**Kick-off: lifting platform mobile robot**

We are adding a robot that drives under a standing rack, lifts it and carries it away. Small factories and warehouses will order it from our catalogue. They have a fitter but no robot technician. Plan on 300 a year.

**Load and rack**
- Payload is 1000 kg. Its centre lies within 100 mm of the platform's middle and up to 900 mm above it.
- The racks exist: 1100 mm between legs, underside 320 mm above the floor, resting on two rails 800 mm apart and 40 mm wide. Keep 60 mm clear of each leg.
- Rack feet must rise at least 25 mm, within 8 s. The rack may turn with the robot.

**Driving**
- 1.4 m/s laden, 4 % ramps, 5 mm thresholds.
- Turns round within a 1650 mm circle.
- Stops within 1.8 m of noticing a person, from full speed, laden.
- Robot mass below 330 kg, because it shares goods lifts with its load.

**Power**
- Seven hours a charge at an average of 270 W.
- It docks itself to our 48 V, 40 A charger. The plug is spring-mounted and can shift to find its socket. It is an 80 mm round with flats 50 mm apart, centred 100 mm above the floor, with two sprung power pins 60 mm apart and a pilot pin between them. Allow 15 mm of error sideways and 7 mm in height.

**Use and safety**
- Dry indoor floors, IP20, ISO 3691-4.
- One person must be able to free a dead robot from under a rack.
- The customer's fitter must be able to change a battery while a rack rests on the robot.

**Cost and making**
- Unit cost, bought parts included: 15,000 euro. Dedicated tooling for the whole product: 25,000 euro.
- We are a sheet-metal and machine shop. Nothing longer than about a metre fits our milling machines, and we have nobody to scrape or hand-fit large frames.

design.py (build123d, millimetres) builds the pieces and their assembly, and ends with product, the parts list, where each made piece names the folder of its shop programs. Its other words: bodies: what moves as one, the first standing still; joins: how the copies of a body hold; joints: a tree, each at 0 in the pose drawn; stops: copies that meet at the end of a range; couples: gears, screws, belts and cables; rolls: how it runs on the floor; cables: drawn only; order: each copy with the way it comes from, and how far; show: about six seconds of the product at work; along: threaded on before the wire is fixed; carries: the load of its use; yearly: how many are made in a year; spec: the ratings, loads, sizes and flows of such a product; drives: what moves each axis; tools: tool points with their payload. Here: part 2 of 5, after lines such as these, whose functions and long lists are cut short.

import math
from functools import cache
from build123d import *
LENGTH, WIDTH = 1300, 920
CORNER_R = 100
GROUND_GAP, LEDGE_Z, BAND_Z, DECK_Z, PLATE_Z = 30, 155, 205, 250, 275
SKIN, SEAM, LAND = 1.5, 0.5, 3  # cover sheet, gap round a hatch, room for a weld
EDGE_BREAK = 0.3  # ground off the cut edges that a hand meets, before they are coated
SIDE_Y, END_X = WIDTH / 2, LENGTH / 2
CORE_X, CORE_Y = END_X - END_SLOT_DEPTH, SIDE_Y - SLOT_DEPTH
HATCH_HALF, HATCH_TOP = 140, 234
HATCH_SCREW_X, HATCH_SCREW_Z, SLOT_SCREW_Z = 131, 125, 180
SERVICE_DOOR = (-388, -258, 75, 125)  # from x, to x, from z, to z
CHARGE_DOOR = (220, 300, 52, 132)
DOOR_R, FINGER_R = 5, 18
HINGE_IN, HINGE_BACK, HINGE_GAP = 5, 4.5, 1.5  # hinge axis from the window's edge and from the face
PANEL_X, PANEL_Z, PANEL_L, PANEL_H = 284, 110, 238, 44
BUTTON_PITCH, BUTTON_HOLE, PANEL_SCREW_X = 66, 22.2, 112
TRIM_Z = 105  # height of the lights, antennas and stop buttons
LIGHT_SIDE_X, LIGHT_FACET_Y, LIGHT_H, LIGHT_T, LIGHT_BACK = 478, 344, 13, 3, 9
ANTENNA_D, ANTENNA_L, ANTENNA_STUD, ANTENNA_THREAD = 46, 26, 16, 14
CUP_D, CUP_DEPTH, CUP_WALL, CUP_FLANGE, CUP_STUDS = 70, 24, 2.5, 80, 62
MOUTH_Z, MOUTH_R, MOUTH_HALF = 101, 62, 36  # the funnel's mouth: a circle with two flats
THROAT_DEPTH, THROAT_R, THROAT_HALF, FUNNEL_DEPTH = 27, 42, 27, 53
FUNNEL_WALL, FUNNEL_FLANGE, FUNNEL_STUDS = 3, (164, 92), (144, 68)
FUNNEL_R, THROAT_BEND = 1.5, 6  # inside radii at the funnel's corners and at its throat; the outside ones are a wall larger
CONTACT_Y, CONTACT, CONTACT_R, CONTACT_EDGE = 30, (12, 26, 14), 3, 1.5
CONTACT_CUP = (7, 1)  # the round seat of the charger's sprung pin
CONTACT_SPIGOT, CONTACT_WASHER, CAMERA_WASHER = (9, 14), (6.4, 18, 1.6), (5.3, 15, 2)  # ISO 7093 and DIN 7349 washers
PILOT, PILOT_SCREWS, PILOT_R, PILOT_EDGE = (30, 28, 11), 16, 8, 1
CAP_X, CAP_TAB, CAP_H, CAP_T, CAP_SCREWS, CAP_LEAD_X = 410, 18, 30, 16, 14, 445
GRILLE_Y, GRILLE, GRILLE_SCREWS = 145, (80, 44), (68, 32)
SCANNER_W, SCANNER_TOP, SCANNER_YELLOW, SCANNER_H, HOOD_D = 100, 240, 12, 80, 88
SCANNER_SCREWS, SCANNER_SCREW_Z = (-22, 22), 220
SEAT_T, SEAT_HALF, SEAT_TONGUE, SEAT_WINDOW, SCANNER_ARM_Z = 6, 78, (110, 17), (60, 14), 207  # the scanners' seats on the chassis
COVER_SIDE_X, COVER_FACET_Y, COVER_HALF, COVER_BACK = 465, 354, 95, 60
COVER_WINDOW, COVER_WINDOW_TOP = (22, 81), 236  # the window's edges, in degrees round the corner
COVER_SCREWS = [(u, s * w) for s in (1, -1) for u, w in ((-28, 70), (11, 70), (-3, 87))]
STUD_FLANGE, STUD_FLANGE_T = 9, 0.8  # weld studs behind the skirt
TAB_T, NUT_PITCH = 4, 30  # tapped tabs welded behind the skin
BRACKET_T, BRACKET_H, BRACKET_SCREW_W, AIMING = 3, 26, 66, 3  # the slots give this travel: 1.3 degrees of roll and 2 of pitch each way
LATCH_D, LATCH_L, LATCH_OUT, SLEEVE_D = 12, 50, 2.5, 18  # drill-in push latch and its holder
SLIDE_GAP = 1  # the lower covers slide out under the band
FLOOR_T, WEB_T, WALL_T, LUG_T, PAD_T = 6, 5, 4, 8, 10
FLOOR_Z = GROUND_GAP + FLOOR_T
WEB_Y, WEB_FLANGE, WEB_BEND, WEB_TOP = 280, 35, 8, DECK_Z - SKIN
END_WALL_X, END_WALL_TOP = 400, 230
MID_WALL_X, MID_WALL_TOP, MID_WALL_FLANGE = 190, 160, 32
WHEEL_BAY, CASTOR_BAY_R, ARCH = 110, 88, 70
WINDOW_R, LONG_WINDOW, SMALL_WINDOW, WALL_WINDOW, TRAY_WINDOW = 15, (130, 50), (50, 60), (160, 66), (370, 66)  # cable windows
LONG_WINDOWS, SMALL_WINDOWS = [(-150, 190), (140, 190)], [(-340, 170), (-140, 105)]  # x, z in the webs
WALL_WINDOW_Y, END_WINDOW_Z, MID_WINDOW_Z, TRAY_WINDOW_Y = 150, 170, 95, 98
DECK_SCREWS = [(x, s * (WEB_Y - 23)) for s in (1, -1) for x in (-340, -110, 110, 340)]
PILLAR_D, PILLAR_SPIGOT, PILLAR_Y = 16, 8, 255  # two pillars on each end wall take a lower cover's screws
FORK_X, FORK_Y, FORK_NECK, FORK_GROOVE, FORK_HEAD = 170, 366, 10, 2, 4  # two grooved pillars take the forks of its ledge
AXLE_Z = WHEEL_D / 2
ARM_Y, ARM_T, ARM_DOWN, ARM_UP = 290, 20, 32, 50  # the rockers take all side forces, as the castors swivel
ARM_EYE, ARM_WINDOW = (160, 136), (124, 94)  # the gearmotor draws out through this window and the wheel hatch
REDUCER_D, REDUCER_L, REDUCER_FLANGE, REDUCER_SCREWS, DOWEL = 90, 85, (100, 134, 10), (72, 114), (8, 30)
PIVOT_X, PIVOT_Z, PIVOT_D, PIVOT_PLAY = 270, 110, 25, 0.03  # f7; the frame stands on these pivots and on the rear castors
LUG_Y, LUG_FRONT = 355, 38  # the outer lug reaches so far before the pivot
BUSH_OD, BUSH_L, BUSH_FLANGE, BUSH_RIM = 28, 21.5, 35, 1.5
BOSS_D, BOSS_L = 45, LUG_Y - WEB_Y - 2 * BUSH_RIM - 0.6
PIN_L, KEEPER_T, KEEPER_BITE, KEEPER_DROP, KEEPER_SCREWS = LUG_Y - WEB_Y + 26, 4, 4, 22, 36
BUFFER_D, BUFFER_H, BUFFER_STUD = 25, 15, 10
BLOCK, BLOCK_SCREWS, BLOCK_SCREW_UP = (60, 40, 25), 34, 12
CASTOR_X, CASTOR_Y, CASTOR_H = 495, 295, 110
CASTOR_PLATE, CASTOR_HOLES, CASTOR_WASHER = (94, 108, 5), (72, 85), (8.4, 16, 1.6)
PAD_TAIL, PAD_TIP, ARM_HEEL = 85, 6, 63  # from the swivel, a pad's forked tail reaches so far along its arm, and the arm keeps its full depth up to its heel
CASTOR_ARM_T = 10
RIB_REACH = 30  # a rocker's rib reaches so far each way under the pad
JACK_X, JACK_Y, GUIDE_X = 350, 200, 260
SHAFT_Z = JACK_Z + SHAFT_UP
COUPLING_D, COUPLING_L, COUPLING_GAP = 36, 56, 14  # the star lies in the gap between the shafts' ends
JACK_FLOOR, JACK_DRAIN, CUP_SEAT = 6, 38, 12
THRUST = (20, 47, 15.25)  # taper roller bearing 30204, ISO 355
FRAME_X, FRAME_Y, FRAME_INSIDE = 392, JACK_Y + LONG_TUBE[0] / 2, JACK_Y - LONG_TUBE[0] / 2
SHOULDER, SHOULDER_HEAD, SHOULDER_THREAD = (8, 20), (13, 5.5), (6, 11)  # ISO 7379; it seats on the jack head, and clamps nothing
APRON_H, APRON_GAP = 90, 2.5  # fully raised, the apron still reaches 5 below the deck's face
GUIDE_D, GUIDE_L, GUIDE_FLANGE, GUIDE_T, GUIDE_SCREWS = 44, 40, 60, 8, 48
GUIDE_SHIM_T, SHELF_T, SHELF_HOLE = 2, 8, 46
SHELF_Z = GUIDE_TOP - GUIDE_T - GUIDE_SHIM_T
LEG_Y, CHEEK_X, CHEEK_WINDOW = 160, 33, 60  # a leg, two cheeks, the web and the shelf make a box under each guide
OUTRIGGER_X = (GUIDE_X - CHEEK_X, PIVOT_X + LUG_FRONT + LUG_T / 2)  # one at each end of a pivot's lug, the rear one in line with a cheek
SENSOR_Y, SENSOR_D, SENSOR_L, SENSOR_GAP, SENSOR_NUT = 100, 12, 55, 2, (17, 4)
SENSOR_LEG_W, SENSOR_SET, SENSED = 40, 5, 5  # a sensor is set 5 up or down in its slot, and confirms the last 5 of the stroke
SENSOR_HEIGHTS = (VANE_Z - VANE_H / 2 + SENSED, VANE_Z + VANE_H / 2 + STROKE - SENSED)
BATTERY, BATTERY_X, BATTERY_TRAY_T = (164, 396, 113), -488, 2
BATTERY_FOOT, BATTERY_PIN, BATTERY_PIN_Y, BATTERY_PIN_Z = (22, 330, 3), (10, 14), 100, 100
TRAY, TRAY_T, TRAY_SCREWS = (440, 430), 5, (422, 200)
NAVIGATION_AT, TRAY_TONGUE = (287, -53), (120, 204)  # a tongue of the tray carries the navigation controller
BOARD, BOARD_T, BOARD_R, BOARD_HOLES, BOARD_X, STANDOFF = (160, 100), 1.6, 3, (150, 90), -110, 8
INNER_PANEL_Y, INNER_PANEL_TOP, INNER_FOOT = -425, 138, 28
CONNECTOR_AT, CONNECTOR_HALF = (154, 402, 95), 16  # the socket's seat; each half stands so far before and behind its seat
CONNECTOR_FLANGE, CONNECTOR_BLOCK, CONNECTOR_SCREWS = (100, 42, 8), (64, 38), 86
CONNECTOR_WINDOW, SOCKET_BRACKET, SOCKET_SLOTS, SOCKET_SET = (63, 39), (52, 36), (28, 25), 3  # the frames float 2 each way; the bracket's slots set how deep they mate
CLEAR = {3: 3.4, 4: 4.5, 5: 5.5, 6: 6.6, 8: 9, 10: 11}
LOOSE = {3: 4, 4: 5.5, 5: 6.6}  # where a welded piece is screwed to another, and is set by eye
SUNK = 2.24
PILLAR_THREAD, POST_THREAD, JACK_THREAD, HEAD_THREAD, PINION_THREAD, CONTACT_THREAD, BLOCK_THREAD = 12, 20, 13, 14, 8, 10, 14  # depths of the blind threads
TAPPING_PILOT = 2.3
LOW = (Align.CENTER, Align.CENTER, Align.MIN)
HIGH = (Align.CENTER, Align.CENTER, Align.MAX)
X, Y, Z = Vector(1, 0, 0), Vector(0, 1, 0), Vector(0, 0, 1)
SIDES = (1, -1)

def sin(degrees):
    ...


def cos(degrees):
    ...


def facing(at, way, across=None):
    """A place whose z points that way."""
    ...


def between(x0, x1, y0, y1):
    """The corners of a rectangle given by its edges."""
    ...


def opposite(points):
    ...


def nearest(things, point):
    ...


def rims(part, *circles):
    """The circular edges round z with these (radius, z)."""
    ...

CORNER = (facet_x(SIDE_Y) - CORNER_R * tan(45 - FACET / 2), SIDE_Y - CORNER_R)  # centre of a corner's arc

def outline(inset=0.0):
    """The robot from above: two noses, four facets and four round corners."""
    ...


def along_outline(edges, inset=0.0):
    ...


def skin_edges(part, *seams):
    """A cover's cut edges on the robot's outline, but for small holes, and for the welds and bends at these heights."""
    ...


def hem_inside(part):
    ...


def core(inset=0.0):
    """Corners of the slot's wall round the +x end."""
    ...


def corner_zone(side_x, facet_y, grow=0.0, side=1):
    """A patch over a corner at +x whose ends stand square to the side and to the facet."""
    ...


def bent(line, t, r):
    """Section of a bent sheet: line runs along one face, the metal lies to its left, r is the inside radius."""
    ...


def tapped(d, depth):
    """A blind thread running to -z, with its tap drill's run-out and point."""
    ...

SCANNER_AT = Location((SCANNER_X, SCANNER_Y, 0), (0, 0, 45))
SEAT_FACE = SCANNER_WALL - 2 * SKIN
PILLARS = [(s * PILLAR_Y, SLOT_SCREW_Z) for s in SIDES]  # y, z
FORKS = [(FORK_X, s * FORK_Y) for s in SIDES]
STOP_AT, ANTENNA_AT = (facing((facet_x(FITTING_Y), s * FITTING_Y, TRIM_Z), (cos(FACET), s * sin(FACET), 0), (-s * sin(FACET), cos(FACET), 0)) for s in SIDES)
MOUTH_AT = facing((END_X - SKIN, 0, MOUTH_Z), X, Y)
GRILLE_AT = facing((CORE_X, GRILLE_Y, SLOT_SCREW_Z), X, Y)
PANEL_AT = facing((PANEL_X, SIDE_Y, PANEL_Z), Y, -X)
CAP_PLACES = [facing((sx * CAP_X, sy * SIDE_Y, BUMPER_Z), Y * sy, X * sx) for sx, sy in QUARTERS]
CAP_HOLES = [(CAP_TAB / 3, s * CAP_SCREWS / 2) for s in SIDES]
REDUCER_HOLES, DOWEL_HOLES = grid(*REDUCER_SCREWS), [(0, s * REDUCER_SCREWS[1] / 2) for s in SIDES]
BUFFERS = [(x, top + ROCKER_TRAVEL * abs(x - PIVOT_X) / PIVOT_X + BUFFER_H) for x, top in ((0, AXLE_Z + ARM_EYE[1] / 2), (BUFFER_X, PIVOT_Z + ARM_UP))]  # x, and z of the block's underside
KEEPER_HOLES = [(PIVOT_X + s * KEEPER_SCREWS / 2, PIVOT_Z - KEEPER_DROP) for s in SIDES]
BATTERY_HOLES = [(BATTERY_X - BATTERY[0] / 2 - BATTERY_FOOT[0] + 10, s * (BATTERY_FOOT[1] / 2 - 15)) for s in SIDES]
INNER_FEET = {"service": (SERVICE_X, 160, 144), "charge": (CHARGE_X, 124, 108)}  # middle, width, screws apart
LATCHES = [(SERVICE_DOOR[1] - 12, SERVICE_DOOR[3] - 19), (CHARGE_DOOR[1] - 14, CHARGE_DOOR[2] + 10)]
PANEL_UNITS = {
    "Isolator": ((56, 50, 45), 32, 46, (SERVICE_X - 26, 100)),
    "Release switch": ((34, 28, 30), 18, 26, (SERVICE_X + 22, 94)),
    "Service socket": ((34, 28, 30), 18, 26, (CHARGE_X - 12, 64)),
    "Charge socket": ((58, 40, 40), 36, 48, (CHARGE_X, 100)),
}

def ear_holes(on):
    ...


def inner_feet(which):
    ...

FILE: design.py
def make_left_web():
    """A side wall of the chassis: its outer face lies on y = 0."""
    with BuildPart() as web:
        with BuildSketch(Plane.YZ):
            add(bent([(0, FLOOR_Z), (0, WEB_TOP), (-WEB_FLANGE, WEB_TOP)], WEB_T, WEB_BEND))
        extrude(amount=END_WALL_X + WALL_T, both=True)
        with BuildSketch(Plane.XZ):
            with Locations((0, FLOOR_Z)):
                RectangleRounded(2 * ARCH, 2 * (AXLE_Z + ARCH - FLOOR_Z), 45)
            for places, size in ((LONG_WINDOWS, LONG_WINDOW), (SMALL_WINDOWS, SMALL_WINDOW)):
                with Locations(*places):
                    RectangleRounded(*size, WINDOW_R)
            with Locations((PIVOT_X, PIVOT_Z)):
                Circle(PIVOT_D / 2)
            with Locations(*[(x + s * BLOCK_SCREWS / 2, z + BLOCK_SCREW_UP) for x, z in BUFFERS for s in SIDES]):
                Circle(CLEAR[8] / 2)
        extrude(amount=WEB_T, mode=Mode.SUBTRACT)
        with Locations(*[(x, y - WEB_Y, WEB_TOP) for x, y in DECK_SCREWS if y > 0]):
            Hole(5 / 2, WEB_T)
    return web.part


def make_right_web():
    left = make_left_web()
    with BuildPart() as web:
        add(left)
        mirror(about=Plane.XZ, mode=Mode.REPLACE)
    return web.part


def make_end_wall():
    with BuildPart() as wall:
        with BuildSketch(Plane.YZ):
            Polygon(*between(WEB_T - WEB_Y, WEB_Y - WEB_T, FLOOR_Z, END_WALL_TOP), align=None)
            with Locations((0, SHAFT_Z)):
                Circle(COUPLING_D / 2 + 8, mode=Mode.SUBTRACT)
            with Locations(*[(s * WALL_WINDOW_Y, END_WINDOW_Z) for s in SIDES]):
                RectangleRounded(*WALL_WINDOW, WINDOW_R, mode=Mode.SUBTRACT)
            with Locations(*PILLARS):
                Circle(PILLAR_SPIGOT / 2 + 0.1, mode=Mode.SUBTRACT)
            with Locations(*[(s * BATTERY_PIN_Y, BATTERY_PIN_Z) for s in SIDES]):
                Circle(BATTERY_PIN[0] / 2 + 0.5, mode=Mode.SUBTRACT)
            with Locations(*ear_holes("wall")):
                Circle(4 / 2, mode=Mode.SUBTRACT)
        extrude(amount=WALL_T)
    return wall.part


def make_mid_wall():
    with BuildPart() as wall:
        with BuildSketch(Plane.XZ):
            add(bent([(MID_WALL_FLANGE, MID_WALL_TOP), (0, MID_WALL_TOP), (0, FLOOR_Z)], WALL_T, WALL_T))
        extrude(amount=WEB_Y - WEB_T, both=True)
        with BuildSketch(Plane.YZ):
            with Locations((0, SHAFT_Z)):
                Circle(COUPLING_D / 2 + 8)
            with Locations(*[(s * WALL_WINDOW_Y, MID_WINDOW_Z) for s in SIDES]):
                RectangleRounded(*WALL_WINDOW, WINDOW_R)
        extrude(amount=WALL_T, mode=Mode.SUBTRACT)
        with Locations(*[(TRAY_SCREWS[0] / 2 - MID_WALL_X, s * TRAY_SCREWS[1] / 2, MID_WALL_TOP) for s in SIDES]):
            Hole(4 / 2, WALL_T)
    return wall.part


def make_outrigger():
    """Two of these tie a pivot's outer lug to the web, passing under the rocker."""
    low, foot, out = PIVOT_Z - ARM_DOWN - 8, ARM_Y + ARM_T + 10, LUG_Y + LUG_T
    with BuildPart() as rigger:
        with BuildSketch(Plane.YZ) as side:
            Polygon((WEB_Y, FLOOR_Z), (out, FLOOR_Z), (out, PIVOT_Z), (out - 20, PIVOT_Z), (foot, low), (WEB_Y, low), align=None)
            fillet(nearest(side.vertices(), (foot, low)), 2 * LUG_T)
        extrude(amount=LUG_T / 2, both=True)
    return rigger.part


def make_pivot_lug():
    with BuildPart() as lug:
        with BuildSketch(Plane.XZ) as side:
            Polygon(*between(OUTRIGGER_X[0] + LUG_T / 2, PIVOT_X + LUG_FRONT, FLOOR_Z, PIVOT_Z + 30), align=None)
            fillet(nearest(side.vertices(), (PIVOT_X + LUG_FRONT, PIVOT_Z + 30)), 25)
            with Locations((PIVOT_X, PIVOT_Z)):
                Circle(PIVOT_D / 2, mode=Mode.SUBTRACT)
            with Locations(*KEEPER_HOLES):
                Circle(6 / 2, mode=Mode.SUBTRACT)
        extrude(amount=LUG_T / 2, both=True)
    return lug.part


def make_guide_shelf():
    """Closes a guide's box, and stays as welded; as the lift's hard stop it bears the rated load."""
    with BuildPart() as shelf:
        with BuildSketch():
            Polygon(*between(-CHEEK_X, CHEEK_X, LEG_Y + WALL_T / 2 - JACK_Y, WEB_Y - WEB_T - JACK_Y), align=None)
            Circle(SHELF_HOLE / 2, mode=Mode.SUBTRACT)
            with GridLocations(GUIDE_SCREWS, GUIDE_SCREWS, 2, 2):
                Circle(6 / 2, mode=Mode.SUBTRACT)
        extrude(amount=-SHELF_T)
    return shelf.part


def make_guide_cheek():
    """Two of these tie a guide's leg to the web; the window lets the torch and the powder in."""
    leg, web, top = LEG_Y + WALL_T, WEB_Y - WEB_T, SHELF_Z - SHELF_T
    with BuildPart() as cheek:
        with BuildSketch(Plane.YZ):
            Polygon(*between(leg, web, FLOOR_Z, top), align=None)
            with Locations(((leg + web) / 2, (FLOOR_Z + top) / 2)):
                Circle(CHEEK_WINDOW / 2, mode=Mode.SUBTRACT)
        extrude(amount=WALL_T / 2, both=True)
    return cheek.part


def make_guide_leg():
    half = CHEEK_X + WALL_T / 2
    with BuildPart() as leg:
        with BuildSketch(Plane.XZ):
            Polygon(*between(-half, half, FLOOR_Z, SHELF_Z - SHELF_T), align=None)
        extrude(amount=-WALL_T)
    return leg.part


def make_sensor_leg():
    """Stands square to a guide's leg, and holds the two limit sensors in slots."""
    near, far, top = SENSOR_Y - SENSOR_LEG_W / 2, SENSOR_Y + SENSOR_LEG_W / 2, SENSOR_HEIGHTS[1] + SENSOR_LEG_W / 2
    with BuildPart() as leg:
        with BuildSketch(Plane.YZ) as side:
            Polygon((near, FLOOR_Z), (LEG_Y, FLOOR_Z), (LEG_Y, SENSOR_HEIGHTS[0]), (far, SENSOR_HEIGHTS[0] + LEG_Y - far), (far, top), (near, top), align=None)
            fillet(side.vertices().group_by(Axis.Y)[-1], 5)
            with Locations(*[(SENSOR_Y, z) for z in SENSOR_HEIGHTS]):
                SlotCenterToCenter(2 * SENSOR_SET, SENSOR_D + 0.3, rotation=90, mode=Mode.SUBTRACT)
        extrude(amount=WALL_T)
    return leg.part


def make_castor_arm():
    """Welded onto a web's rear end, it runs at full depth into the pad's fork and on over the fixed castor."""
    root, crest, heel, tip, pad, low, top = 25 - END_WALL_X, CASTOR_BAY_R - CASTOR_X, ARM_HEEL - CASTOR_X, -CASTOR_X - 20, CASTOR_H + PAD_T, 90, 190
    with BuildPart() as arm:
        with BuildSketch(Plane.XZ) as side:
            Polygon((root, low), (root, top), (crest, top), (tip, pad + 10), (tip, pad), (heel, pad), (heel, low), align=None)
            fillet([nearest(side.vertices(), (heel, z)) for z in (pad, low)], PAD_T)
        extrude(amount=CASTOR_ARM_T / 2, both=True)
    return arm.part


def forked_pad(slot_y, arm_t):
    """Its tail forks round the arm and is welded to both its faces, so that the castor's twist goes into the arm's full depth."""
    back, side, half = -CASTOR_PLATE[0] / 2, CASTOR_PLATE[1] / 2, 1.02 * arm_t / 2
    with BuildPart() as pad:
        with BuildSketch() as plan:
            Polygon((-PAD_TAIL, slot_y - half - PAD_TIP), (back, -side), (-back, -side), (-back, side), (-PAD_TAIL, side), align=None)
            fillet([v for v in plan.vertices() if abs(v.Y) > side - 1], 10)
            Polygon(*between(-PAD_TAIL, PAD_T - ARM_HEEL, slot_y - half, slot_y + half), align=None, mode=Mode.SUBTRACT)
            with GridLocations(*CASTOR_HOLES, 2, 2):
                Circle(8 / 2, mode=Mode.SUBTRACT)
        extrude(amount=PAD_T / 2, both=True)
    return pad.part


def make_castor_pad():
    return forked_pad(CASTOR_Y - WEB_Y - CASTOR_ARM_T / 2, CASTOR_ARM_T)


PILLAR_L, FORK_SEAT = CORE_X - SKIN - END_WALL_X - WALL_T, LEDGE_Z - SKIN - FLOOR_Z
FORK_L, SPIGOT_L = FORK_SEAT + FORK_GROOVE + FORK_HEAD, WALL_T - 1


def pillar_blank(length):
    with BuildPart() as pillar:
        Cylinder(PILLAR_D / 2, length, align=LOW)
        Cylinder(PILLAR_SPIGOT / 2, SPIGOT_L, align=HIGH)
        chamfer(rims(pillar, (PILLAR_SPIGOT / 2, -SPIGOT_L)), 0.5)
    return pillar.part


def make_cover_pillar():
    blank = pillar_blank(PILLAR_L)
    with BuildPart() as pillar:
        add(blank)
        with Locations((0, 0, PILLAR_L)):
            add(tapped(5, PILLAR_THREAD), mode=Mode.SUBTRACT)
    return pillar.part


def make_fork_pillar():
    blank = pillar_blank(FORK_L)
    with BuildPart() as pillar:
        add(blank)
        with BuildSketch(Plane.XY.offset(FORK_SEAT)):
            Circle(PILLAR_D)
            Circle(FORK_NECK / 2, mode=Mode.SUBTRACT)
        extrude(amount=FORK_GROOVE, mode=Mode.SUBTRACT)
    return pillar.part


def make_scanner_arm():
    """Reaches from a corner of the chassis to a scanner's seat."""
    corner, tips = END_WALL_X + WALL_T, [tuple((SCANNER_AT * Pos(SEAT_FACE - SEAT_T, s * (SEAT_HALF - 8))).position)[:2] for s in SIDES]
    with BuildPart() as arm:
        with BuildSketch(Plane.XY.offset(SCANNER_ARM_Z)):
            Polygon((corner, WEB_Y), (corner, WEB_Y - 40), *tips[::-1], (corner - 22, WEB_Y), align=None)
        extrude(amount=WEB_T)
    return arm.part


def make_scanner_seat():
    """Its tongue backs the scanner's wall, and the scanner's cables pass its window; x runs out from the mirror's axis."""
    with BuildPart() as seat:
        with BuildSketch(Plane.YZ.offset(SEAT_FACE)):
            with Locations((0, SCANNER_ARM_Z)):
                RectangleRounded(2 * SEAT_HALF, BRACKET_H + 3, 3, align=(Align.CENTER, Align.MIN))
                RectangleRounded(SEAT_TONGUE[0], 2 * SEAT_TONGUE[1], 3)
            with Locations((0, SCANNER_SCREW_Z)):
                SlotOverall(*SEAT_WINDOW, mode=Mode.SUBTRACT)
                with GridLocations(2 * BRACKET_SCREW_W, 0, 2, 1):
                    Circle(6 / 2, mode=Mode.SUBTRACT)
        extrude(amount=-SEAT_T)
    return seat.part


def make_battery_tray():
    """Its lips guide a battery module in from the end."""
    half = BATTERY[1] / 2 + 0.5 + BATTERY_TRAY_T
    with BuildPart() as tray:
        with BuildSketch(Plane.YZ.offset(BATTERY[0] / 2 - LAND)):
            add(bent([(-half, 30), (-half, 0), (half, 0), (half, 30)], BATTERY_TRAY_T, BATTERY_TRAY_T))
        extrude(amount=-BATTERY[0] - BATTERY_FOOT[0])
        with Locations(*[(x - BATTERY_X, y) for x, y in BATTERY_HOLES]):
            Hole(LOOSE[5] / 2)
    return tray.part


# ======== Rockers
def rocker_arm_blank():
    top, low, pad, knee = PIVOT_Z + ARM_UP, PIVOT_Z - ARM_DOWN, CASTOR_H + PAD_T, WHEEL_BAY + 25
    back, eye_low, eye_top = ARM_EYE[0] / 2, AXLE_Z - ARM_EYE[1] / 2, AXLE_Z + ARM_EYE[1] / 2
    heel = CASTOR_X - ARM_HEEL
    nose = [(CASTOR_X + x, z) for x, z in ((30, pad), (30, pad + 8), (-28, top - 17), (-55, top))]  # over the castor and under the ledge
    with BuildPart() as arm:
        with BuildSketch(Plane.XZ) as side:
            Polygon((-back, eye_low), (back - 10, eye_low), (knee, low), (heel, low), (heel, pad), *nose, (knee, top), (back - 10, eye_top), (-back, eye_top), align=None)
            fillet(nearest(side.vertices(), (heel, pad)), PAD_T)
            fillet([v for v in side.vertices() if v.X < heel - 1 or v.Y > top - 20], 25)
            with Locations((0, AXLE_Z)):
                RectangleRounded(*ARM_WINDOW, 10, mode=Mode.SUBTRACT)
                with Locations(*REDUCER_HOLES):
                    Circle(8 / 2, mode=Mode.SUBTRACT)
                with Locations(*DOWEL_HOLES):
                    Circle(DOWEL[0] / 2, mode=Mode.SUBTRACT)
            with Locations((PIVOT_X, PIVOT_Z)):
                Circle(BOSS_D / 2, mode=Mode.SUBTRACT)
        extrude(amount=ARM_T / 2, both=True)
    return arm.part


def make_rocker_arm():
    """Its edges lie open in the wheel well and are broken; they stay square under the nose, where it is welded."""
    blank = rocker_arm_blank()
    with BuildPart() as arm:
        add(blank)
        rims = [edge for face in arm.faces().filter_by(Plane.XZ) for edge in face.outer_wire().edges()]
        chamfer([edge for edge in rims if edge.center().X < PIVOT_X], EDGE_BREAK)
    return arm.part


def make_rocker_pad():
    return forked_pad(ARM_Y + ARM_T / 2 - CASTOR_Y, ARM_T)


def make_rocker_rib():
    """Welded across the arm's heel, it carries the pad on both sides; the arm's inner face lies on y = 0."""
    out, low = ARM_T + RIB_REACH, PIVOT_Z - ARM_DOWN - CASTOR_H
    with BuildPart() as rib:
        with BuildSketch(Plane.YZ):
            Polygon((-RIB_REACH, 0), (-RIB_REACH, -6), (-4, low), (out, low), (out, 0), align=None)
        extrude(amount=LUG_T / 2, both=True)
    return rib.part


def make_rocker_boss():
    with BuildPart() as boss:
        Cylinder(BOSS_D / 2, BOSS_L)
        Hole(BUSH_OD / 2)
        chamfer(rims(boss, *[(BUSH_OD / 2, s * BOSS_L / 2) for s in SIDES]), BUSH_RIM)
    return boss.part


KEEPER_SLOT = KEEPER_T + 0.2
KEEPER_AT = 6  # the slot's inner flank, from the pin's outer end, is this plus the keeper


def make_pivot_pin():
    """The outer end lies on z = 0; the keeper's slot is on the -x side."""
    with BuildPart() as pin:
        Cylinder((PIVOT_D - PIVOT_PLAY) / 2, PIN_L, align=HIGH)
        chamfer(pin.edges().filter_by(GeomType.CIRCLE), 1)
        with Locations((KEEPER_BITE - PIVOT_D / 2, 0, -KEEPER_AT - KEEPER_T)):
            Box(PIVOT_D, PIVOT_D, KEEPER_SLOT, align=(Align.MAX, Align.CENTER, Align.MIN), mode=Mode.SUBTRACT)
    return pin.part


def make_keeper():
    with BuildPart() as keeper:
        with BuildSketch():
            RectangleRounded(KEEPER_SCREWS + 20, 2 * (KEEPER_DROP - PIVOT_D / 2 + KEEPER_BITE - 0.1), 4)
            with GridLocations(KEEPER_SCREWS, 0, 2, 1):
                Circle(CLEAR[6] / 2, mode=Mode.SUBTRACT)
        extrude(amount=KEEPER_T)
    return keeper.part


BUFFER_OUT = ARM_Y + ARM_T / 2 - WEB_Y


def make_buffer_block():
    """Screwed to the web from inside, it carries a rocker's end stop."""
    with BuildPart() as block:
        Box(*BLOCK, align=(Align.CENTER, Align.MIN, Align.MIN))
        with Locations(facing((0, BUFFER_OUT, 0), -Z)):
            add(tapped(6, BLOCK_THREAD), mode=Mode.SUBTRACT)
        with Locations(*[facing((s * BLOCK_SCREWS / 2, 0, BLOCK_SCREW_UP), -Y) for s in SIDES]):
            add(tapped(8, BLOCK_THREAD), mode=Mode.SUBTRACT)
    return block.part


# ======== Lower covers: each is a skirt, a ledge and a slot wall, welded and dressed
COVER_FROM = HATCH_HALF + SEAM


def beyond_hatch():
    return between(COVER_FROM, LENGTH, -WIDTH, WIDTH)


@cache
def skirt():
    """What the two skirts share, round the +x end."""
    with BuildPart() as sheet:
        with BuildSketch(Plane.XY.offset(GROUND_GAP)):
            add(outline())
            add(outline(SKIN), mode=Mode.SUBTRACT)
            Polygon(*beyond_hatch(), align=None, mode=Mode.INTERSECT)
        extrude(amount=LEDGE_Z - SKIN - GROUND_GAP)
        with BuildSketch(Plane.XY.offset(TRIM_Z)):
            for side in SIDES:
                Polygon(*corner_zone(LIGHT_SIDE_X, LIGHT_FACET_Y, side=side), align=None)
        extrude(amount=LIGHT_H / 2, both=True, mode=Mode.SUBTRACT)
        with BuildSketch(Plane(MOUTH_AT)) as mouth:
            Circle(MOUTH_R)
            Rectangle(2 * MOUTH_R + 2, 2 * MOUTH_HALF, mode=Mode.INTERSECT)
            fillet(mouth.vertices(), FUNNEL_R)
        extrude(amount=SKIN, mode=Mode.SUBTRACT)
        with Locations(STOP_AT):
            Hole(CUP_D / 2, 2 * SKIN)
        with Locations(ANTENNA_AT):
            Hole(ANTENNA_STUD / 2 + 0.2, 2 * SKIN)
        with Locations(*CAP_PLACES[:2]):
            with Locations(*CAP_HOLES):
                Hole(TAPPING_PILOT / 2, 2 * SKIN)
            with Locations((CAP_LEAD_X - CAP_X, 0)):
                Hole(10 / 2, 2 * SKIN)  # for the bumper's lead
    return sheet.part


def door_window(door):
    """A door's opening on the -y side; its hinge side keeps square corners for the swing."""
    with BuildSketch() as window:
        Polygon(*between(*door), align=None)
        fillet(window.vertices().group_by(Axis.X)[-1], DOOR_R if door is CHARGE_DOOR else 1)
    return window.sketch


def front_skirt_blank():
    with BuildPart() as sheet:
        add(skirt())
        with BuildSketch(Plane.XZ.offset(SIDE_Y)):
            add(door_window(CHARGE_DOOR))
        extrude(amount=-SKIN, mode=Mode.SUBTRACT)
        with BuildSketch(Plane(PANEL_AT)):
            RectangleRounded(PANEL_L + 2 * SEAM, PANEL_H + 2 * SEAM, 3)
        extrude(amount=-SKIN, mode=Mode.SUBTRACT)
    return sheet.part


def rear_skirt_blank():
    with BuildPart() as sheet:
        add(skirt(), rotation=(0, 0, 180))  # its end is like the docking end
        with BuildSketch(Plane.XZ.offset(SIDE_Y)):
            add(door_window(SERVICE_DOOR))
        extrude(amount=-SKIN, mode=Mode.SUBTRACT)
    return sheet.part


def dressed_skirt(blank):
    with BuildPart() as sheet:
        add(blank)
        chamfer(skin_edges(sheet, LEDGE_Z - SKIN) + hem_inside(sheet), EDGE_BREAK)
    return sheet.part


def make_front_skirt():
    return dressed_skirt(front_skirt_blank())


def make_rear_skirt():
    return dressed_skirt(rear_skirt_blank())


def shelf_plan():
    """The ring between the outline and the slot's wall, round the +x end."""
    inner = core(SKIN + LAND)
    with BuildSketch() as plan:
        add(outline())
        Polygon(*inner, *[(-x, -y) for x, y in inner], align=None, mode=Mode.SUBTRACT)
        Polygon(*beyond_hatch(), align=None, mode=Mode.INTERSECT)
    return plan.sketch


def make_ledge():
    with BuildPart() as ledge:
        with BuildSketch():
            add(shelf_plan())
            with Locations(*FORKS):  # forks that slide into the pillars' grooves
                RectangleRounded(40, 2 * (CORE_Y - FORK_Y), 3)
                SlotCenterPoint((-10, 0), (1, 0), FORK_NECK + 1, mode=Mode.SUBTRACT)
                Polygon((-20, -FORK_NECK), (0, 0), (-20, FORK_NECK), align=None, mode=Mode.SUBTRACT)
        extrude(amount=-SKIN)
        chamfer(along_outline(ledge.edges().group_by(Axis.Z)[-1]), EDGE_BREAK)
    return ledge.part


def make_slot_wall():
    """Along the -y side and across the nose, as far as the scanner's corner."""
    with BuildPart() as wall:
        with BuildSketch(Plane.XY.offset(LEDGE_Z)):
            add(bent([(COVER_FROM, -CORE_Y), *core()[:3]], SKIN, SKIN))
        extrude(amount=BAND_Z - LEDGE_Z - SLIDE_GAP)
        with BuildSketch(Plane(GRILLE_AT)):
            RectangleRounded(GRILLE_SCREWS[0] - 12, GRILLE_SCREWS[1], 4)
            with GridLocations(*GRILLE_SCREWS, 2, 2):
                Circle(TAPPING_PILOT / 2)
        extrude(amount=-SKIN, mode=Mode.SUBTRACT)
        with Locations(*[facing((CORE_X, y, z), X) for y, z in PILLARS]):
            Hole(LOOSE[5] / 2, SKIN)
    return wall.part


def make_plug_plate():
    """Welded under the ledge and to the skirt, round the button panel, it carries the cover's plug"""
    _, y, z = CONNECTOR_AT
    skirt, low, top = SIDE_Y - SKIN, FLOOR_Z + 4, LEDGE_Z - SKIN
    with BuildPart() as plate:
        with BuildSketch(Plane.YZ):
            Polygon(*between(y - SOCKET_BRACKET[0] / 2, skirt, low, top), align=None)
            with Locations((skirt, PANEL_Z)):
                RectangleRounded(SOCKET_BRACKET[0], PANEL_H + 12, 6, mode=Mode.SUBTRACT)
            with Locations((y, z)):
                RectangleRounded(*CONNECTOR_WINDOW[::-1], 2, mode=Mode.SUBTRACT)
                with GridLocations(0, CONNECTOR_SCREWS, 1, 2):
                    Circle(4 / 2, mode=Mode.SUBTRACT)
        extrude(amount=WALL_T / 2, both=True)
    return plate.part


def make_socket_bracket():
    """Holds a cover's socket on z = 0, with x upward. Its slots let it be set to the mated plug"""
    wide, foot = SOCKET_BRACKET
    floor = FLOOR_Z - CONNECTOR_AT[2]
    with BuildPart() as bracket:
        with BuildSketch(Plane.XZ):
            add(bent([(CONNECTOR_FLANGE[0] / 2 + 2, 0), (floor, 0), (floor, -foot)], WALL_T, WALL_T))
        extrude(amount=wide / 2, both=True)
        with BuildSketch():
            RectangleRounded(*CONNECTOR_WINDOW, 2)
            with GridLocations(CONNECTOR_SCREWS, 0, 2, 1):
                Circle(4 / 2)
        extrude(amount=-WALL_T, mode=Mode.SUBTRACT)
        with BuildSketch(Plane.YZ.offset(floor)), Locations((0, -SOCKET_SLOTS[1])), GridLocations(SOCKET_SLOTS[0], 0, 2, 1):
            SlotCenterToCenter(2 * SOCKET_SET, CLEAR[5], rotation=90)
        extrude(amount=WALL_T, mode=Mode.SUBTRACT)
    return bracket.part


def make_grille():
    with BuildPart() as grille:
        with BuildSketch():
            RectangleRounded(*GRILLE, 2)
            with GridLocations(*GRILLE_SCREWS, 2, 2):
                Circle(CLEAR[3] / 2, mode=Mode.SUBTRACT)
            with Locations((0, 4)), GridLocations(0, 6, 1, 4):  # slots for sound and air
                SlotOverall(GRILLE_SCREWS[0] - 18, 3, mode=Mode.SUBTRACT)
        extrude(amount=SKIN)
    return grille.part


def make_nut_tab():
    with BuildPart() as tab:
        with BuildSketch():
            with Locations((7, 0)):
                RectangleRounded(28, 16, 3)
            Circle(4 / 2, mode=Mode.SUBTRACT)
        extrude(amount=-TAB_T)
    return tab.part


def make_nut_plate():
    with BuildPart() as plate:
        with BuildSketch():
            with Locations((5, 0)):
                RectangleRounded(24, NUT_PITCH + 12, 3)
            with GridLocations(0, NUT_PITCH, 1, 2):
                Circle(4 / 2, mode=Mode.SUBTRACT)
        extrude(amount=-TAB_T)
    return plate.part


def wheel_hatch_blank():
    """On the +y side: a sheet that follows the skirt, the ledge and the slot's wall."""
    with BuildPart() as hatch:
        with BuildSketch(Plane.YZ):
            add(bent([(SIDE_Y, GROUND_GAP), (SIDE_Y, LEDGE_Z), (CORE_Y, LEDGE_Z), (CORE_Y, BAND_Z)], SKIN, SKIN))
        extrude(amount=HATCH_HALF, both=True)
        with Locations(*[facing((s * HATCH_SCREW_X, y, z), Y) for s in SIDES for y, z in ((SIDE_Y, HATCH_SCREW_Z), (CORE_Y, SLOT_SCREW_Z))]):
            Hole(LOOSE[4] / 2, 2 * SKIN)
    return hatch.part


def make_wheel_hatch():
    blank = wheel_hatch_blank()
    with BuildPart() as hatch:
        add(blank)
        chamfer(skin_edges(hatch, LEDGE_Z - 2 * SKIN) + hem_inside(hatch), EDGE_BREAK)
    return hatch.part


def make_hatch_lip():
    """Welded onto the hatch, it roofs the slot and closes the notch in the band."""
    with BuildPart() as lip:
        with BuildSketch(Plane.YZ):
            add(bent([(CORE_Y - SKIN - LAND, BAND_Z), (SIDE_Y, BAND_Z), (SIDE_Y, HATCH_TOP)], SKIN, SKIN))
        extrude(amount=HATCH_HALF, both=True)
        chamfer(skin_edges(lip, BAND_Z + 2 * SKIN), EDGE_BREAK)
    return lip.part


def door_leaf(door, corner):
    x0, x1, z0, z1 = door
    with BuildSketch() as leaf:
        Polygon(*between(x0 + HINGE_GAP, x1 - SEAM, z0 + SEAM, z1 - SEAM), align=None)
        fillet(leaf.vertices().group_by(Axis.X)[-1], corner)
        fillet(leaf.vertices().group_by(Axis.X)[0], 1)
    return leaf.sketch


def make_service_door():
    with BuildPart() as door:
        with BuildSketch(Plane.XZ):
            add(door_leaf(SERVICE_DOOR, 1))
            with Locations(SERVICE_DOOR[1:3]):
                Circle(FINGER_R, mode=Mode.SUBTRACT)
        extrude(amount=-SKIN)
    return door.part


def make_charge_door():
    with BuildPart() as door:
        with BuildSketch(Plane.XZ):
            add(door_leaf(CHARGE_DOOR, DOOR_R - SEAM))
        extrude(amount=-SKIN)
    return door.part


def make_button_panel():
    with BuildPart() as panel:
        with BuildSketch():
            RectangleRounded(PANEL_L, PANEL_H, 3 - SEAM)
            with GridLocations(BUTTON_PITCH, 0, 3, 1):
                Circle(BUTTON_HOLE / 2, mode=Mode.SUBTRACT)
            with GridLocations(2 * PANEL_SCREW_X, NUT_PITCH, 2, 2):
                Circle(LOOSE[4] / 2, mode=Mode.SUBTRACT)
        extrude(amount=-SKIN)
        chamfer(panel.faces().sort_by(Axis.Z)[-1].outer_wire().edges(), EDGE_BREAK)
    return panel.part


def corner_strip(outer, inner, grow):
    with BuildSketch() as strip:
        add(outline(outer))
        add(outline(inner), mode=Mode.SUBTRACT)
        Polygon(*corner_zone(LIGHT_SIDE_X, LIGHT_FACET_Y, grow), align=None, mode=Mode.INTERSECT)
    return strip.sketch


def make_light_lens():
    with BuildPart() as lens:
        extrude(corner_strip(0, LIGHT_T, -0.3), LIGHT_H / 2 - 0.3, both=True)
    return lens.part

def funnel_form(wall):
    """The room inside the funnel, or with its wall the funnel's outside; the mouth lies on z = 0."""
    def side(mouth, throat):
        slant = math.hypot(1, (mouth - throat) / THROAT_DEPTH)
        return [(mouth + wall * slant, 0), (throat + wall, -THROAT_DEPTH - wall * (slant - 1) * THROAT_DEPTH / (mouth - throat)), (throat + wall - 1, -FUNNEL_DEPTH - wall)]
    throat_r = THROAT_BEND + FUNNEL_WALL - wall
    with BuildPart() as form:
        with BuildSketch(Plane.XZ) as half:
            Polygon((0, -FUNNEL_DEPTH - wall), *side(MOUTH_R, THROAT_R)[::-1], (0, 0), align=None)
            fillet(half.vertices().group_by(Axis.Y)[1], throat_r)
        revolve(axis=Axis.Z)
        with BuildSketch(Plane.YZ) as across:
            flat = side(MOUTH_HALF, THROAT_HALF)
            Polygon(*flat[::-1], *[(-y, z) for y, z in flat], align=None)
            fillet(across.vertices().group_by(Axis.Y)[1], throat_r)
        extrude(amount=2 * MOUTH_R, both=True, mode=Mode.INTERSECT)
        seams = [e for e in form.edges() if min(abs(e.center().X), abs(e.center().Y)) > THROAT_HALF / 2 and e.center().Z < -1]  # where the flats meet the round
        fillet(seams + form.edges().group_by(Axis.Z)[0], FUNNEL_R + wall)
    return form.part


def stud_seats(apart, face):
    """Room for the weld studs' flanges, in a moulding's face that lies on the skirt"""
    with BuildPart() as seats:
        with Locations((0, 0, face)), GridLocations(*apart, 2, 2):
            Cylinder(STUD_FLANGE / 2 + 1, STUD_FLANGE_T, align=HIGH)
        fillet(seats.edges().group_by(Axis.Z)[0], 0.75)
    return seats.part


def funnel_room():
    return funnel_form(0) + stud_seats(FUNNEL_STUDS, 0)


def make_funnel():
    """Guides the charger's plug onto the contacts; at the other end it shades the camera."""
    outside, room = funnel_form(FUNNEL_WALL), funnel_room()
    with BuildPart() as funnel:
        with BuildSketch():
            RectangleRounded(*FUNNEL_FLANGE, 10)
            with GridLocations(*FUNNEL_STUDS, 2, 2):
                Circle(LOOSE[4] / 2, mode=Mode.SUBTRACT)
        extrude(amount=-FUNNEL_WALL)
        add(outside)
        back = funnel.faces().filter_by(Plane.XY).sort_by(Axis.Z)[1]
        fillet(max(back.inner_wires(), key=lambda wire: wire.length).edges(), FUNNEL_R)
        add(room, mode=Mode.SUBTRACT)
        with BuildSketch(Plane.XY.offset(-FUNNEL_DEPTH)):
            Circle(7 / 2)
            with GridLocations(2 * CONTACT_Y, 0, 2, 1):
                RectangleRounded(CONTACT_SPIGOT[0] + 0.3, CONTACT_SPIGOT[1] + 0.3, CONTACT_R)
            with GridLocations(0, PILOT_SCREWS, 1, 2):
                Circle(CLEAR[3] / 2)
        extrude(amount=-FUNNEL_WALL, mode=Mode.SUBTRACT)
    return funnel.part


def make_dock_contact():
    """Its spigot is keyed through the funnel's floor, so that the lug is clamped metal to metal."""
    with BuildPart() as contact:
        with BuildSketch():
            RectangleRounded(*CONTACT[:2], CONTACT_R)
        extrude(amount=CONTACT[2])
        chamfer(contact.edges().group_by(Axis.Z)[-1], CONTACT_EDGE)
        with Locations((0, 0, CONTACT[2])):
            Hole(CONTACT_CUP[0] / 2, CONTACT_CUP[1])
        with BuildSketch():
            RectangleRounded(*CONTACT_SPIGOT, CONTACT_R)
        extrude(amount=-FUNNEL_WALL)
        with Locations(facing((0, 0, -FUNNEL_WALL), -Z)):
            add(tapped(6, CONTACT_THREAD), mode=Mode.SUBTRACT)
    return contact.part


PILOT_CBORE, PILOT_CBORE_DEPTH = 6, 4


def make_dock_pilot():
    """It lies 2 behind the contacts' seats, so the charger's sprung pins make on it last and break first; only then are the contacts switched on."""
    with BuildPart() as pilot:
        with BuildSketch():
            RectangleRounded(*PILOT[:2], PILOT_R)
        extrude(amount=PILOT[2])
        chamfer(pilot.edges().group_by(Axis.Z)[-1], PILOT_EDGE)
        with Locations(*[(0, s * PILOT_SCREWS / 2, PILOT[2]) for s in SIDES]):
            CounterBoreHole(CLEAR[3] / 2, PILOT_CBORE / 2, PILOT_CBORE_DEPTH)
    return pilot.part


CUP_RIM = CUP_D - 0.4


def cup_form(wall):
    """The room in the stop button's cup, or with its wall the cup's outside; the skirt's face lies on z = 0."""
    r = CUP_RIM / 2 - CUP_WALL + wall
    with BuildPart() as form:
        Cone(r - 1, r, CUP_DEPTH + wall, align=HIGH)
        fillet(form.edges().group_by(Axis.Z)[0], 1 + wall)
    return form.part


def cup_room():
    return cup_form(0) + stud_seats((CUP_STUDS, CUP_STUDS), -SKIN)


def make_stop_cup():
    outside, room = cup_form(CUP_WALL), cup_room()
    with BuildPart() as cup:
        with BuildSketch(Plane.XY.offset(-SKIN)):
            RectangleRounded(CUP_FLANGE, CUP_FLANGE, 9)
            with GridLocations(CUP_STUDS, CUP_STUDS, 2, 2):
                Circle(LOOSE[4] / 2, mode=Mode.SUBTRACT)
        extrude(amount=-CUP_WALL)
        add(outside)
        fillet([e for e in cup.edges().filter_by(GeomType.CIRCLE) if (e.arc_center - Vector(0, 0, -SKIN - CUP_WALL)).length < 1e-3], 0.7)
        split(bisect_by=Plane.XY.offset(-SKIN), keep=Keep.BOTTOM)
        Cone(CUP_RIM / 2, CUP_RIM / 2 - 0.1, SKIN, align=HIGH)  # the rim that fills the skirt's hole
        add(room, mode=Mode.SUBTRACT)
        Hole(22.3 / 2)  # IEC 60947-5-1 panel hole
    return cup.part


def inner_panel(which, units, latch):
    """A bracket behind a door, in the robot's x and z; its front lies on y = 0"""
    x, wide, _ = INNER_FEET[which]
    with BuildPart() as panel:
        with BuildSketch(Plane.YZ.offset(x)):
            add(bent([(0, INNER_PANEL_TOP), (0, FLOOR_Z), (INNER_FOOT, FLOOR_Z)], BRACKET_T, BRACKET_T))
        extrude(amount=wide / 2, both=True)
        with BuildSketch(Plane.XZ):
            for _, hole, screws, middle in (PANEL_UNITS[name] for name in units):
                with Locations(middle):
                    Circle(hole / 2)
                    with GridLocations(screws, 0, 2, 1):
                        Circle(CLEAR[3] / 2)
            with Locations(latch):
                Circle(LATCH_D / 2 + 0.5)
        extrude(amount=-BRACKET_T, mode=Mode.SUBTRACT)
        with Locations(*[(x, y - INNER_PANEL_Y, FLOOR_Z + BRACKET_T) for x, y in inner_feet(which)]):
            Hole(LOOSE[5] / 2, BRACKET_T)
    return panel.part


def make_service_panel():
    return inner_panel("service", ["Isolator", "Release switch"], LATCHES[0])


def make_charge_panel():
    return inner_panel("charge", ["Charge socket", "Service socket"], LATCHES[1])


SLEEVE_L = SIDE_Y - SKIN - LATCH_OUT + INNER_PANEL_Y


def make_latch_sleeve():
    """Welded to a panel's front, it holds the door's latch"""
    with BuildPart() as sleeve:
        Cylinder(SLEEVE_D / 2, SLEEVE_L, align=LOW)
        Hole(LATCH_D / 2)
    return sleeve.part


# ======== Upper cover: a deck, two band walls, four floors and two scanner walls, welded and dressed
def scanner_bay(back, grow):
    """The patch that a scanner's corner cover takes, from so far behind the mirror's axis."""
    return [tuple((SCANNER_AT * Pos(u, w)).position)[:2] for u, w in between(-back - grow, 150, -COVER_HALF - grow, COVER_HALF + grow)]


def make_deck():
    with BuildPart() as deck:
        with BuildSketch():
            add(outline())
            RectangleRounded(2 * (FRAME_X + SKIN + APRON_GAP), 2 * (FRAME_Y + SKIN + APRON_GAP), 3, mode=Mode.SUBTRACT)  # for the apron
            for bay in (scanner_bay(COVER_BACK, SEAM), opposite(scanner_bay(COVER_BACK, SEAM))):
                Polygon(*bay, align=None, mode=Mode.SUBTRACT)
            with Locations(*DECK_SCREWS):
                Circle(LOOSE[5] / 2, mode=Mode.SUBTRACT)
        extrude(amount=-SKIN)
        top = deck.faces().sort_by(Axis.Z)[-1]
        chamfer([*along_outline(top.edges()), *max(top.inner_wires(), key=lambda wire: wire.length).edges()], EDGE_BREAK)
    return deck.part


def make_scanner_wall():
    """The slot's wall behind a scanner hangs from the band, so that the lower cover comes off and the scanner stays."""
    (x, y), corner = core()[2:]
    with BuildPart() as wall:
        with BuildSketch(Plane.XY.offset(BAND_Z)):
            add(bent([(x - 2, y + 2), corner, (COVER_FROM, CORE_Y)], SKIN, SKIN))
        extrude(amount=LEDGE_Z + SLIDE_GAP - BAND_Z)
    return wall.part


def make_band_wall():
    """From one scanner corner along the -y side and round the +x end to the other."""
    zone = corner_zone(COVER_SIDE_X, COVER_FACET_Y, SEAM)
    with BuildPart() as wall:
        with BuildSketch(Plane.XY.offset(BAND_Z + SKIN)) as plan:
            add(outline())
            add(outline(SKIN), mode=Mode.SUBTRACT)
            for gap in (zone, opposite(zone)):
                Polygon(*gap, align=None, mode=Mode.SUBTRACT)
            add(plan.faces().sort_by(Axis.Y)[0], mode=Mode.REPLACE)
        extrude(amount=DECK_Z - BAND_Z - 2 * SKIN)
        with Locations((0, -SIDE_Y, HATCH_TOP + SEAM)):
            Box(2 * COVER_FROM, 4 * SKIN, HATCH_TOP, align=HIGH, mode=Mode.SUBTRACT)
        chamfer(skin_edges(wall, BAND_Z + SKIN, DECK_Z - SKIN), EDGE_BREAK)
    return wall.part


def band_floor(index):
    with BuildPart() as floor:
        with BuildSketch() as plan:
            add(shelf_plan())
            Polygon(*scanner_bay(2 * COVER_BACK, -6), align=None, mode=Mode.SUBTRACT)
            add(plan.faces().sort_by(SortBy.AREA)[index], mode=Mode.REPLACE)
        extrude(amount=SKIN)
        chamfer(along_outline(floor.edges().group_by(Axis.Z)[0]), EDGE_BREAK)
    return floor.part


def make_long_band_floor():
    return band_floor(-1)


def make_short_band_floor():
    return band_floor(0)


COVER_HOLES = [tuple((SCANNER_AT * Pos(u, w)).position)[:2] for u, w in COVER_SCREWS]


def make_corner_backing():
    """Bridges the deck's gap at a scanner and takes the corner cover's screws"""
    with BuildPart() as backing:
        with BuildSketch():
            Polygon(*scanner_bay(COVER_BACK, 14), align=None)
            add(outline(SKIN + LAND), mode=Mode.INTERSECT)
            with Locations(SCANNER_AT * Pos(40, 0)):
                RectangleRounded(180, SCANNER_W + 20, 10, mode=Mode.SUBTRACT)
            with Locations(*COVER_HOLES):
                Circle(3 / 2, mode=Mode.SUBTRACT)
        extrude(amount=-TAB_T)
    return backing.part


def make_corner_top():
    with BuildPart() as top:
        with BuildSketch():
            add(outline())
            Polygon(*scanner_bay(COVER_BACK, 0), align=None, mode=Mode.INTERSECT)
            with Locations(*COVER_HOLES):
                Circle(LOOSE[3] / 2, mode=Mode.SUBTRACT)
        extrude(amount=-SKIN)
    return top.part


def make_corner_wall():
    with BuildPart() as wall:
        with BuildSketch(Plane.XY.offset(BAND_Z)):
            add(outline())
            add(outline(SKIN), mode=Mode.SUBTRACT)
            Polygon(*corner_zone(COVER_SIDE_X, COVER_FACET_Y), align=None, mode=Mode.INTERSECT)
        extrude(amount=DECK_Z - SKIN - BAND_Z)
        with BuildSketch(Plane.XY.offset(BAND_Z)):
            Polygon(CORNER, *[(CORNER[0] + 2 * CORNER_R * cos(a), CORNER[1] + 2 * CORNER_R * sin(a)) for a in COVER_WINDOW], align=None)
        extrude(amount=COVER_WINDOW_TOP - BAND_Z, mode=Mode.SUBTRACT)
    return wall.part


def make_scanner_bracket():
    """One of a scanner's two cheeks: the slot in its foot sets the roll, the one in its arm the pitch; x runs out from the mirror's axis"""
    side = SCANNER_W / 2
    with BuildPart() as bracket:
        with BuildSketch():
            add(bent([(SEAT_FACE, SEAT_HALF), (SEAT_FACE, side), (SCANNER_SCREWS[1] + 10, side)], BRACKET_T, BRACKET_T))
        extrude(amount=BRACKET_H / 2, both=True)
        with BuildSketch(Plane.XZ.offset(-side)):
            with Locations((SCANNER_SCREWS[0], 0)):
                Circle(CLEAR[5] / 2)
            with Locations((SCANNER_SCREWS[1], 0)):
                SlotCenterToCenter(AIMING, CLEAR[5], rotation=90)
        extrude(amount=-BRACKET_T, mode=Mode.SUBTRACT)
        with BuildSketch(Plane.YZ.offset(SEAT_FACE)), Locations((BRACKET_SCREW_W, 0)):
            SlotCenterToCenter(AIMING, CLEAR[6], rotation=90)
        extrude(amount=BRACKET_T, mode=Mode.SUBTRACT)
    return bracket.part


# ======== Electrical tray and board
BOARD_SCREWS = [(k * BOARD_HOLES[0] / 2, s * BOARD_HOLES[1] / 2) for k in (-1, 0, 1) for s in SIDES]
BOARD_POSTS = [(BOARD_X + x, y) for x, y in BOARD_SCREWS]


def make_tray():
    """Carries the servo drives and spreads their heat."""
    with BuildPart() as tray:
        with BuildSketch():
            RectangleRounded(*TRAY, 10)
            with Locations((NAVIGATION_AT[0] - TRAY_TONGUE[0] / 2, NAVIGATION_AT[1])):
                RectangleRounded(2 * TRAY_TONGUE[0], TRAY_TONGUE[1], 10)
            with GridLocations(0, 2 * TRAY_WINDOW_Y, 1, 2):
                RectangleRounded(*TRAY_WINDOW, WINDOW_R, mode=Mode.SUBTRACT)
            with GridLocations(*TRAY_SCREWS, 2, 2):
                Circle(LOOSE[4] / 2, mode=Mode.SUBTRACT)
            with Locations(*ear_holes("tray")):
                Circle(4 / 2, mode=Mode.SUBTRACT)
            with Locations(*BOARD_POSTS):
                Circle(3 / 2, mode=Mode.SUBTRACT)
        extrude(amount=TRAY_T)
    return tray.part


# JST sockets of the distribution board: middle, series and pins. Only the three logic sockets, which have one pin-out, take the same plug
BOARD_SOCKETS = {
    "supply": (-60, 35, "VH", 2), "navigation": (-42, 35, "XH", 5), "safety": (-20, 35, "XH", 7), "dock coil": (0, 35, "XH", 2), "standby": (14, 35, "VH", 3), "release": (30, 35, "XH", 3),
    "logic 1": (-60, -35, "XH", 4), "logic 2": (-44, -35, "XH", 4), "logic 3": (-28, -35, "XH", 4), "rear cover": (-6, -35, "XH", 6), "front cover": (36, -35, "XH", 11),
}
SOCKET_H = {"XH": 7, "VH": 11}


def make_distribution_board():
    with BuildPart() as board:
        with BuildSketch():
            RectangleRounded(*BOARD, BOARD_R)
            with Locations(*BOARD_SCREWS):
                Circle(3.2 / 2, mode=Mode.SUBTRACT)
        extrude(amount=BOARD_T)
    return board.part


# ======== Bought: screws and small standard parts
HEX_KEY = {3: 2.5, 4: 3, 5: 4, 6: 5, 8: 6, 10: 8}


@cache
def make_screw(kind, d, length):
    """ISO 4762 cap, ISO 7380 button, ISO 10642 countersunk or ISO 4026 set screw, or a tapping screw with a pan head."""
    head, high = {"cap": ({3: 5.5, 4: 7, 5: 8.5, 6: 10, 8: 13, 10: 16}.get(d), d), "button": (1.9 * d, 0.55 * d), "tapping": (5.6, 2.4)}.get(kind, (d, 0))
    key = d / 2 if kind == "set" else HEX_KEY.get(d, 2) * (1 if kind == "cap" else 0.8)
    with BuildPart() as screw:
        Cylinder(d / 2, length, align=HIGH)
        chamfer(screw.edges().sort_by(Axis.Z)[0], 0.1 * d)
        if kind == "sunk":
            Cone(d / 2, SUNK * d / 2, (SUNK - 1) * d / 2, align=HIGH)
        elif high:
            Cylinder(head / 2, high, align=LOW)
            fillet(screw.edges().sort_by(Axis.Z)[-1], 0.1 * d if kind == "cap" else 0.75 * high)
        with BuildSketch(Plane.XY.offset(high)):
            RegularPolygon(key / 2, 6, major_radius=False)
        extrude(amount=-0.4 * d, mode=Mode.SUBTRACT)
    return screw.part


def make_shoulder_screw():
    """The shoulder's end lies on z = 0."""
    with BuildPart() as screw:
        Cylinder(SHOULDER_THREAD[0] / 2, SHOULDER_THREAD[1], align=HIGH)
        Cylinder(SHOULDER[0] / 2, SHOULDER[1], align=LOW)
        with Locations((0, 0, SHOULDER[1])):
            Cylinder(SHOULDER_HEAD[0] / 2, SHOULDER_HEAD[1], align=LOW)
        chamfer(screw.edges().group_by(Axis.Z)[0] + screw.edges().group_by(Axis.Z)[-1], 0.5)
        with BuildSketch(Plane.XY.offset(SHOULDER[1] + SHOULDER_HEAD[1])):
            RegularPolygon(4 / 2, 6, major_radius=False)
        extrude(amount=-3.3, mode=Mode.SUBTRACT)
    return screw.part


def make_nut(d, flats, high, flange=0):
    with BuildPart() as nut:
        with BuildSketch():
            RegularPolygon(flats / 2, 6, major_radius=False)
        extrude(amount=high)
        if flange:
            Cylinder(flange / 2, 0.8, align=LOW)
        Hole(d / 2)
    return nut.part


def make_ring(bore, outside, wide):
    """A washer, a legend disc or one ring of a sealed ball bearing."""
    with BuildPart() as ring:
        Cylinder(outside / 2, wide, align=LOW)
        Hole(bore / 2)
    return ring.part


def make_bearing_inner(size):
    bore, outside, wide = size
    return make_ring(bore, bore + 0.32 * (outside - bore), wide)


def make_bearing_outer(size):
    bore, outside, wide = size
    with BuildPart() as ring:
        Cylinder(outside / 2, wide, align=LOW)
        Hole((bore + 0.32 * (outside - bore)) / 2 + 0.05)
        with Locations((0, 0, 0), (0, 0, wide)):
            Cylinder((outside - 0.25 * (outside - bore)) / 2, 0.6, mode=Mode.SUBTRACT)  # the seals lie in from the faces
    return ring.part


def make_thrust_cup():
    with BuildPart() as cup:
        Cylinder(THRUST[1] / 2, CUP_SEAT, align=LOW)
        Cone(18.2, 21, CUP_SEAT, align=LOW, mode=Mode.SUBTRACT)
    return cup.part


def make_thrust_cone():
    with BuildPart() as cone:
        with BuildSketch(Plane.XZ):  # inner ring, and the rollers in their cage
            Polygon((10, 1.25), (14, 1.25), (14, 2.5), (18.73, 2.5), (20.95, 12), (16.5, 13.2), (16.5, THRUST[2]), (10, THRUST[2]), align=None)
        revolve(axis=Axis.Z)
    return cone.part


def make_dowel():
    with BuildPart() as dowel:
        Cylinder(DOWEL[0] / 2, DOWEL[1], align=LOW)
        chamfer(dowel.edges().filter_by(GeomType.CIRCLE), 0.8)
    return dowel.part


def make_key(key):
    with BuildPart() as part:
        with BuildSketch():
            SlotOverall(key[1], key[0])
        extrude(amount=key[0])
    return part.part


def make_circlip(groove, thick, back, lug, wide, hole, gap):
    inner, across = groove / 2, (gap + wide) / 2
    with BuildPart() as clip:
        with BuildSketch() as flat:
            with Locations((0, 0.2 * back)):
                Circle(inner + 0.8 * back)
            with Locations((-across, -0.6 * inner), (across, -0.6 * inner)):
                Rectangle(wide, inner + lug, align=(Align.CENTER, Align.MAX))
            Circle(inner + lug, mode=Mode.INTERSECT)
            Circle(inner, mode=Mode.SUBTRACT)
            Rectangle(gap, inner + 2 * lug, align=(Align.CENTER, Align.MAX), mode=Mode.SUBTRACT)
            fillet(flat.vertices(), 0.15 * back)
            down = math.sqrt((inner + lug - hole) ** 2 - across**2)
            with Locations((-across, -down), (across, -down)):
                Circle(hole / 2, mode=Mode.SUBTRACT)
        extrude(amount=thick)
    return clip.part


def make_weld_stud():
    with BuildPart() as stud:
        Cylinder(4 / 2, 8, align=LOW)
        with Locations((0, 0, STUD_FLANGE_T)):
            Cylinder(STUD_FLANGE / 2, STUD_FLANGE_T + 0.02, align=HIGH)  # its flange melts a little into the sheet
    return stud.part


def make_standoff():
    with BuildPart() as standoff:
        with BuildSketch():
            RegularPolygon(5.5 / 2, 6, major_radius=False)
        extrude(amount=STANDOFF)
        Cylinder(3 / 2, 6, align=HIGH)
        with Locations((0, 0, STANDOFF)):
            Hole(3 / 2, 6)
    return standoff.part


def make_pivot_bush():
    """Sold oversize, it takes its size from an H7 bore."""
    with BuildPart() as bush:
        Cylinder(BUSH_FLANGE / 2, BUSH_RIM, align=LOW)
        Cylinder(BUSH_OD / 2, BUSH_L - BUSH_RIM, align=HIGH)
        Hole(PIVOT_D / 2)
    return bush.part


def make_buffer():
    with BuildPart() as buffer:
        Cylinder(BUFFER_D / 2, BUFFER_H, align=HIGH)
        fillet(buffer.edges().sort_by(Axis.Z)[0], 2)
        Cylinder(6 / 2, BUFFER_STUD, align=LOW)
    return buffer.part


GUIDE_MIDDLE = GUIDE_T - GUIDE_L / 2
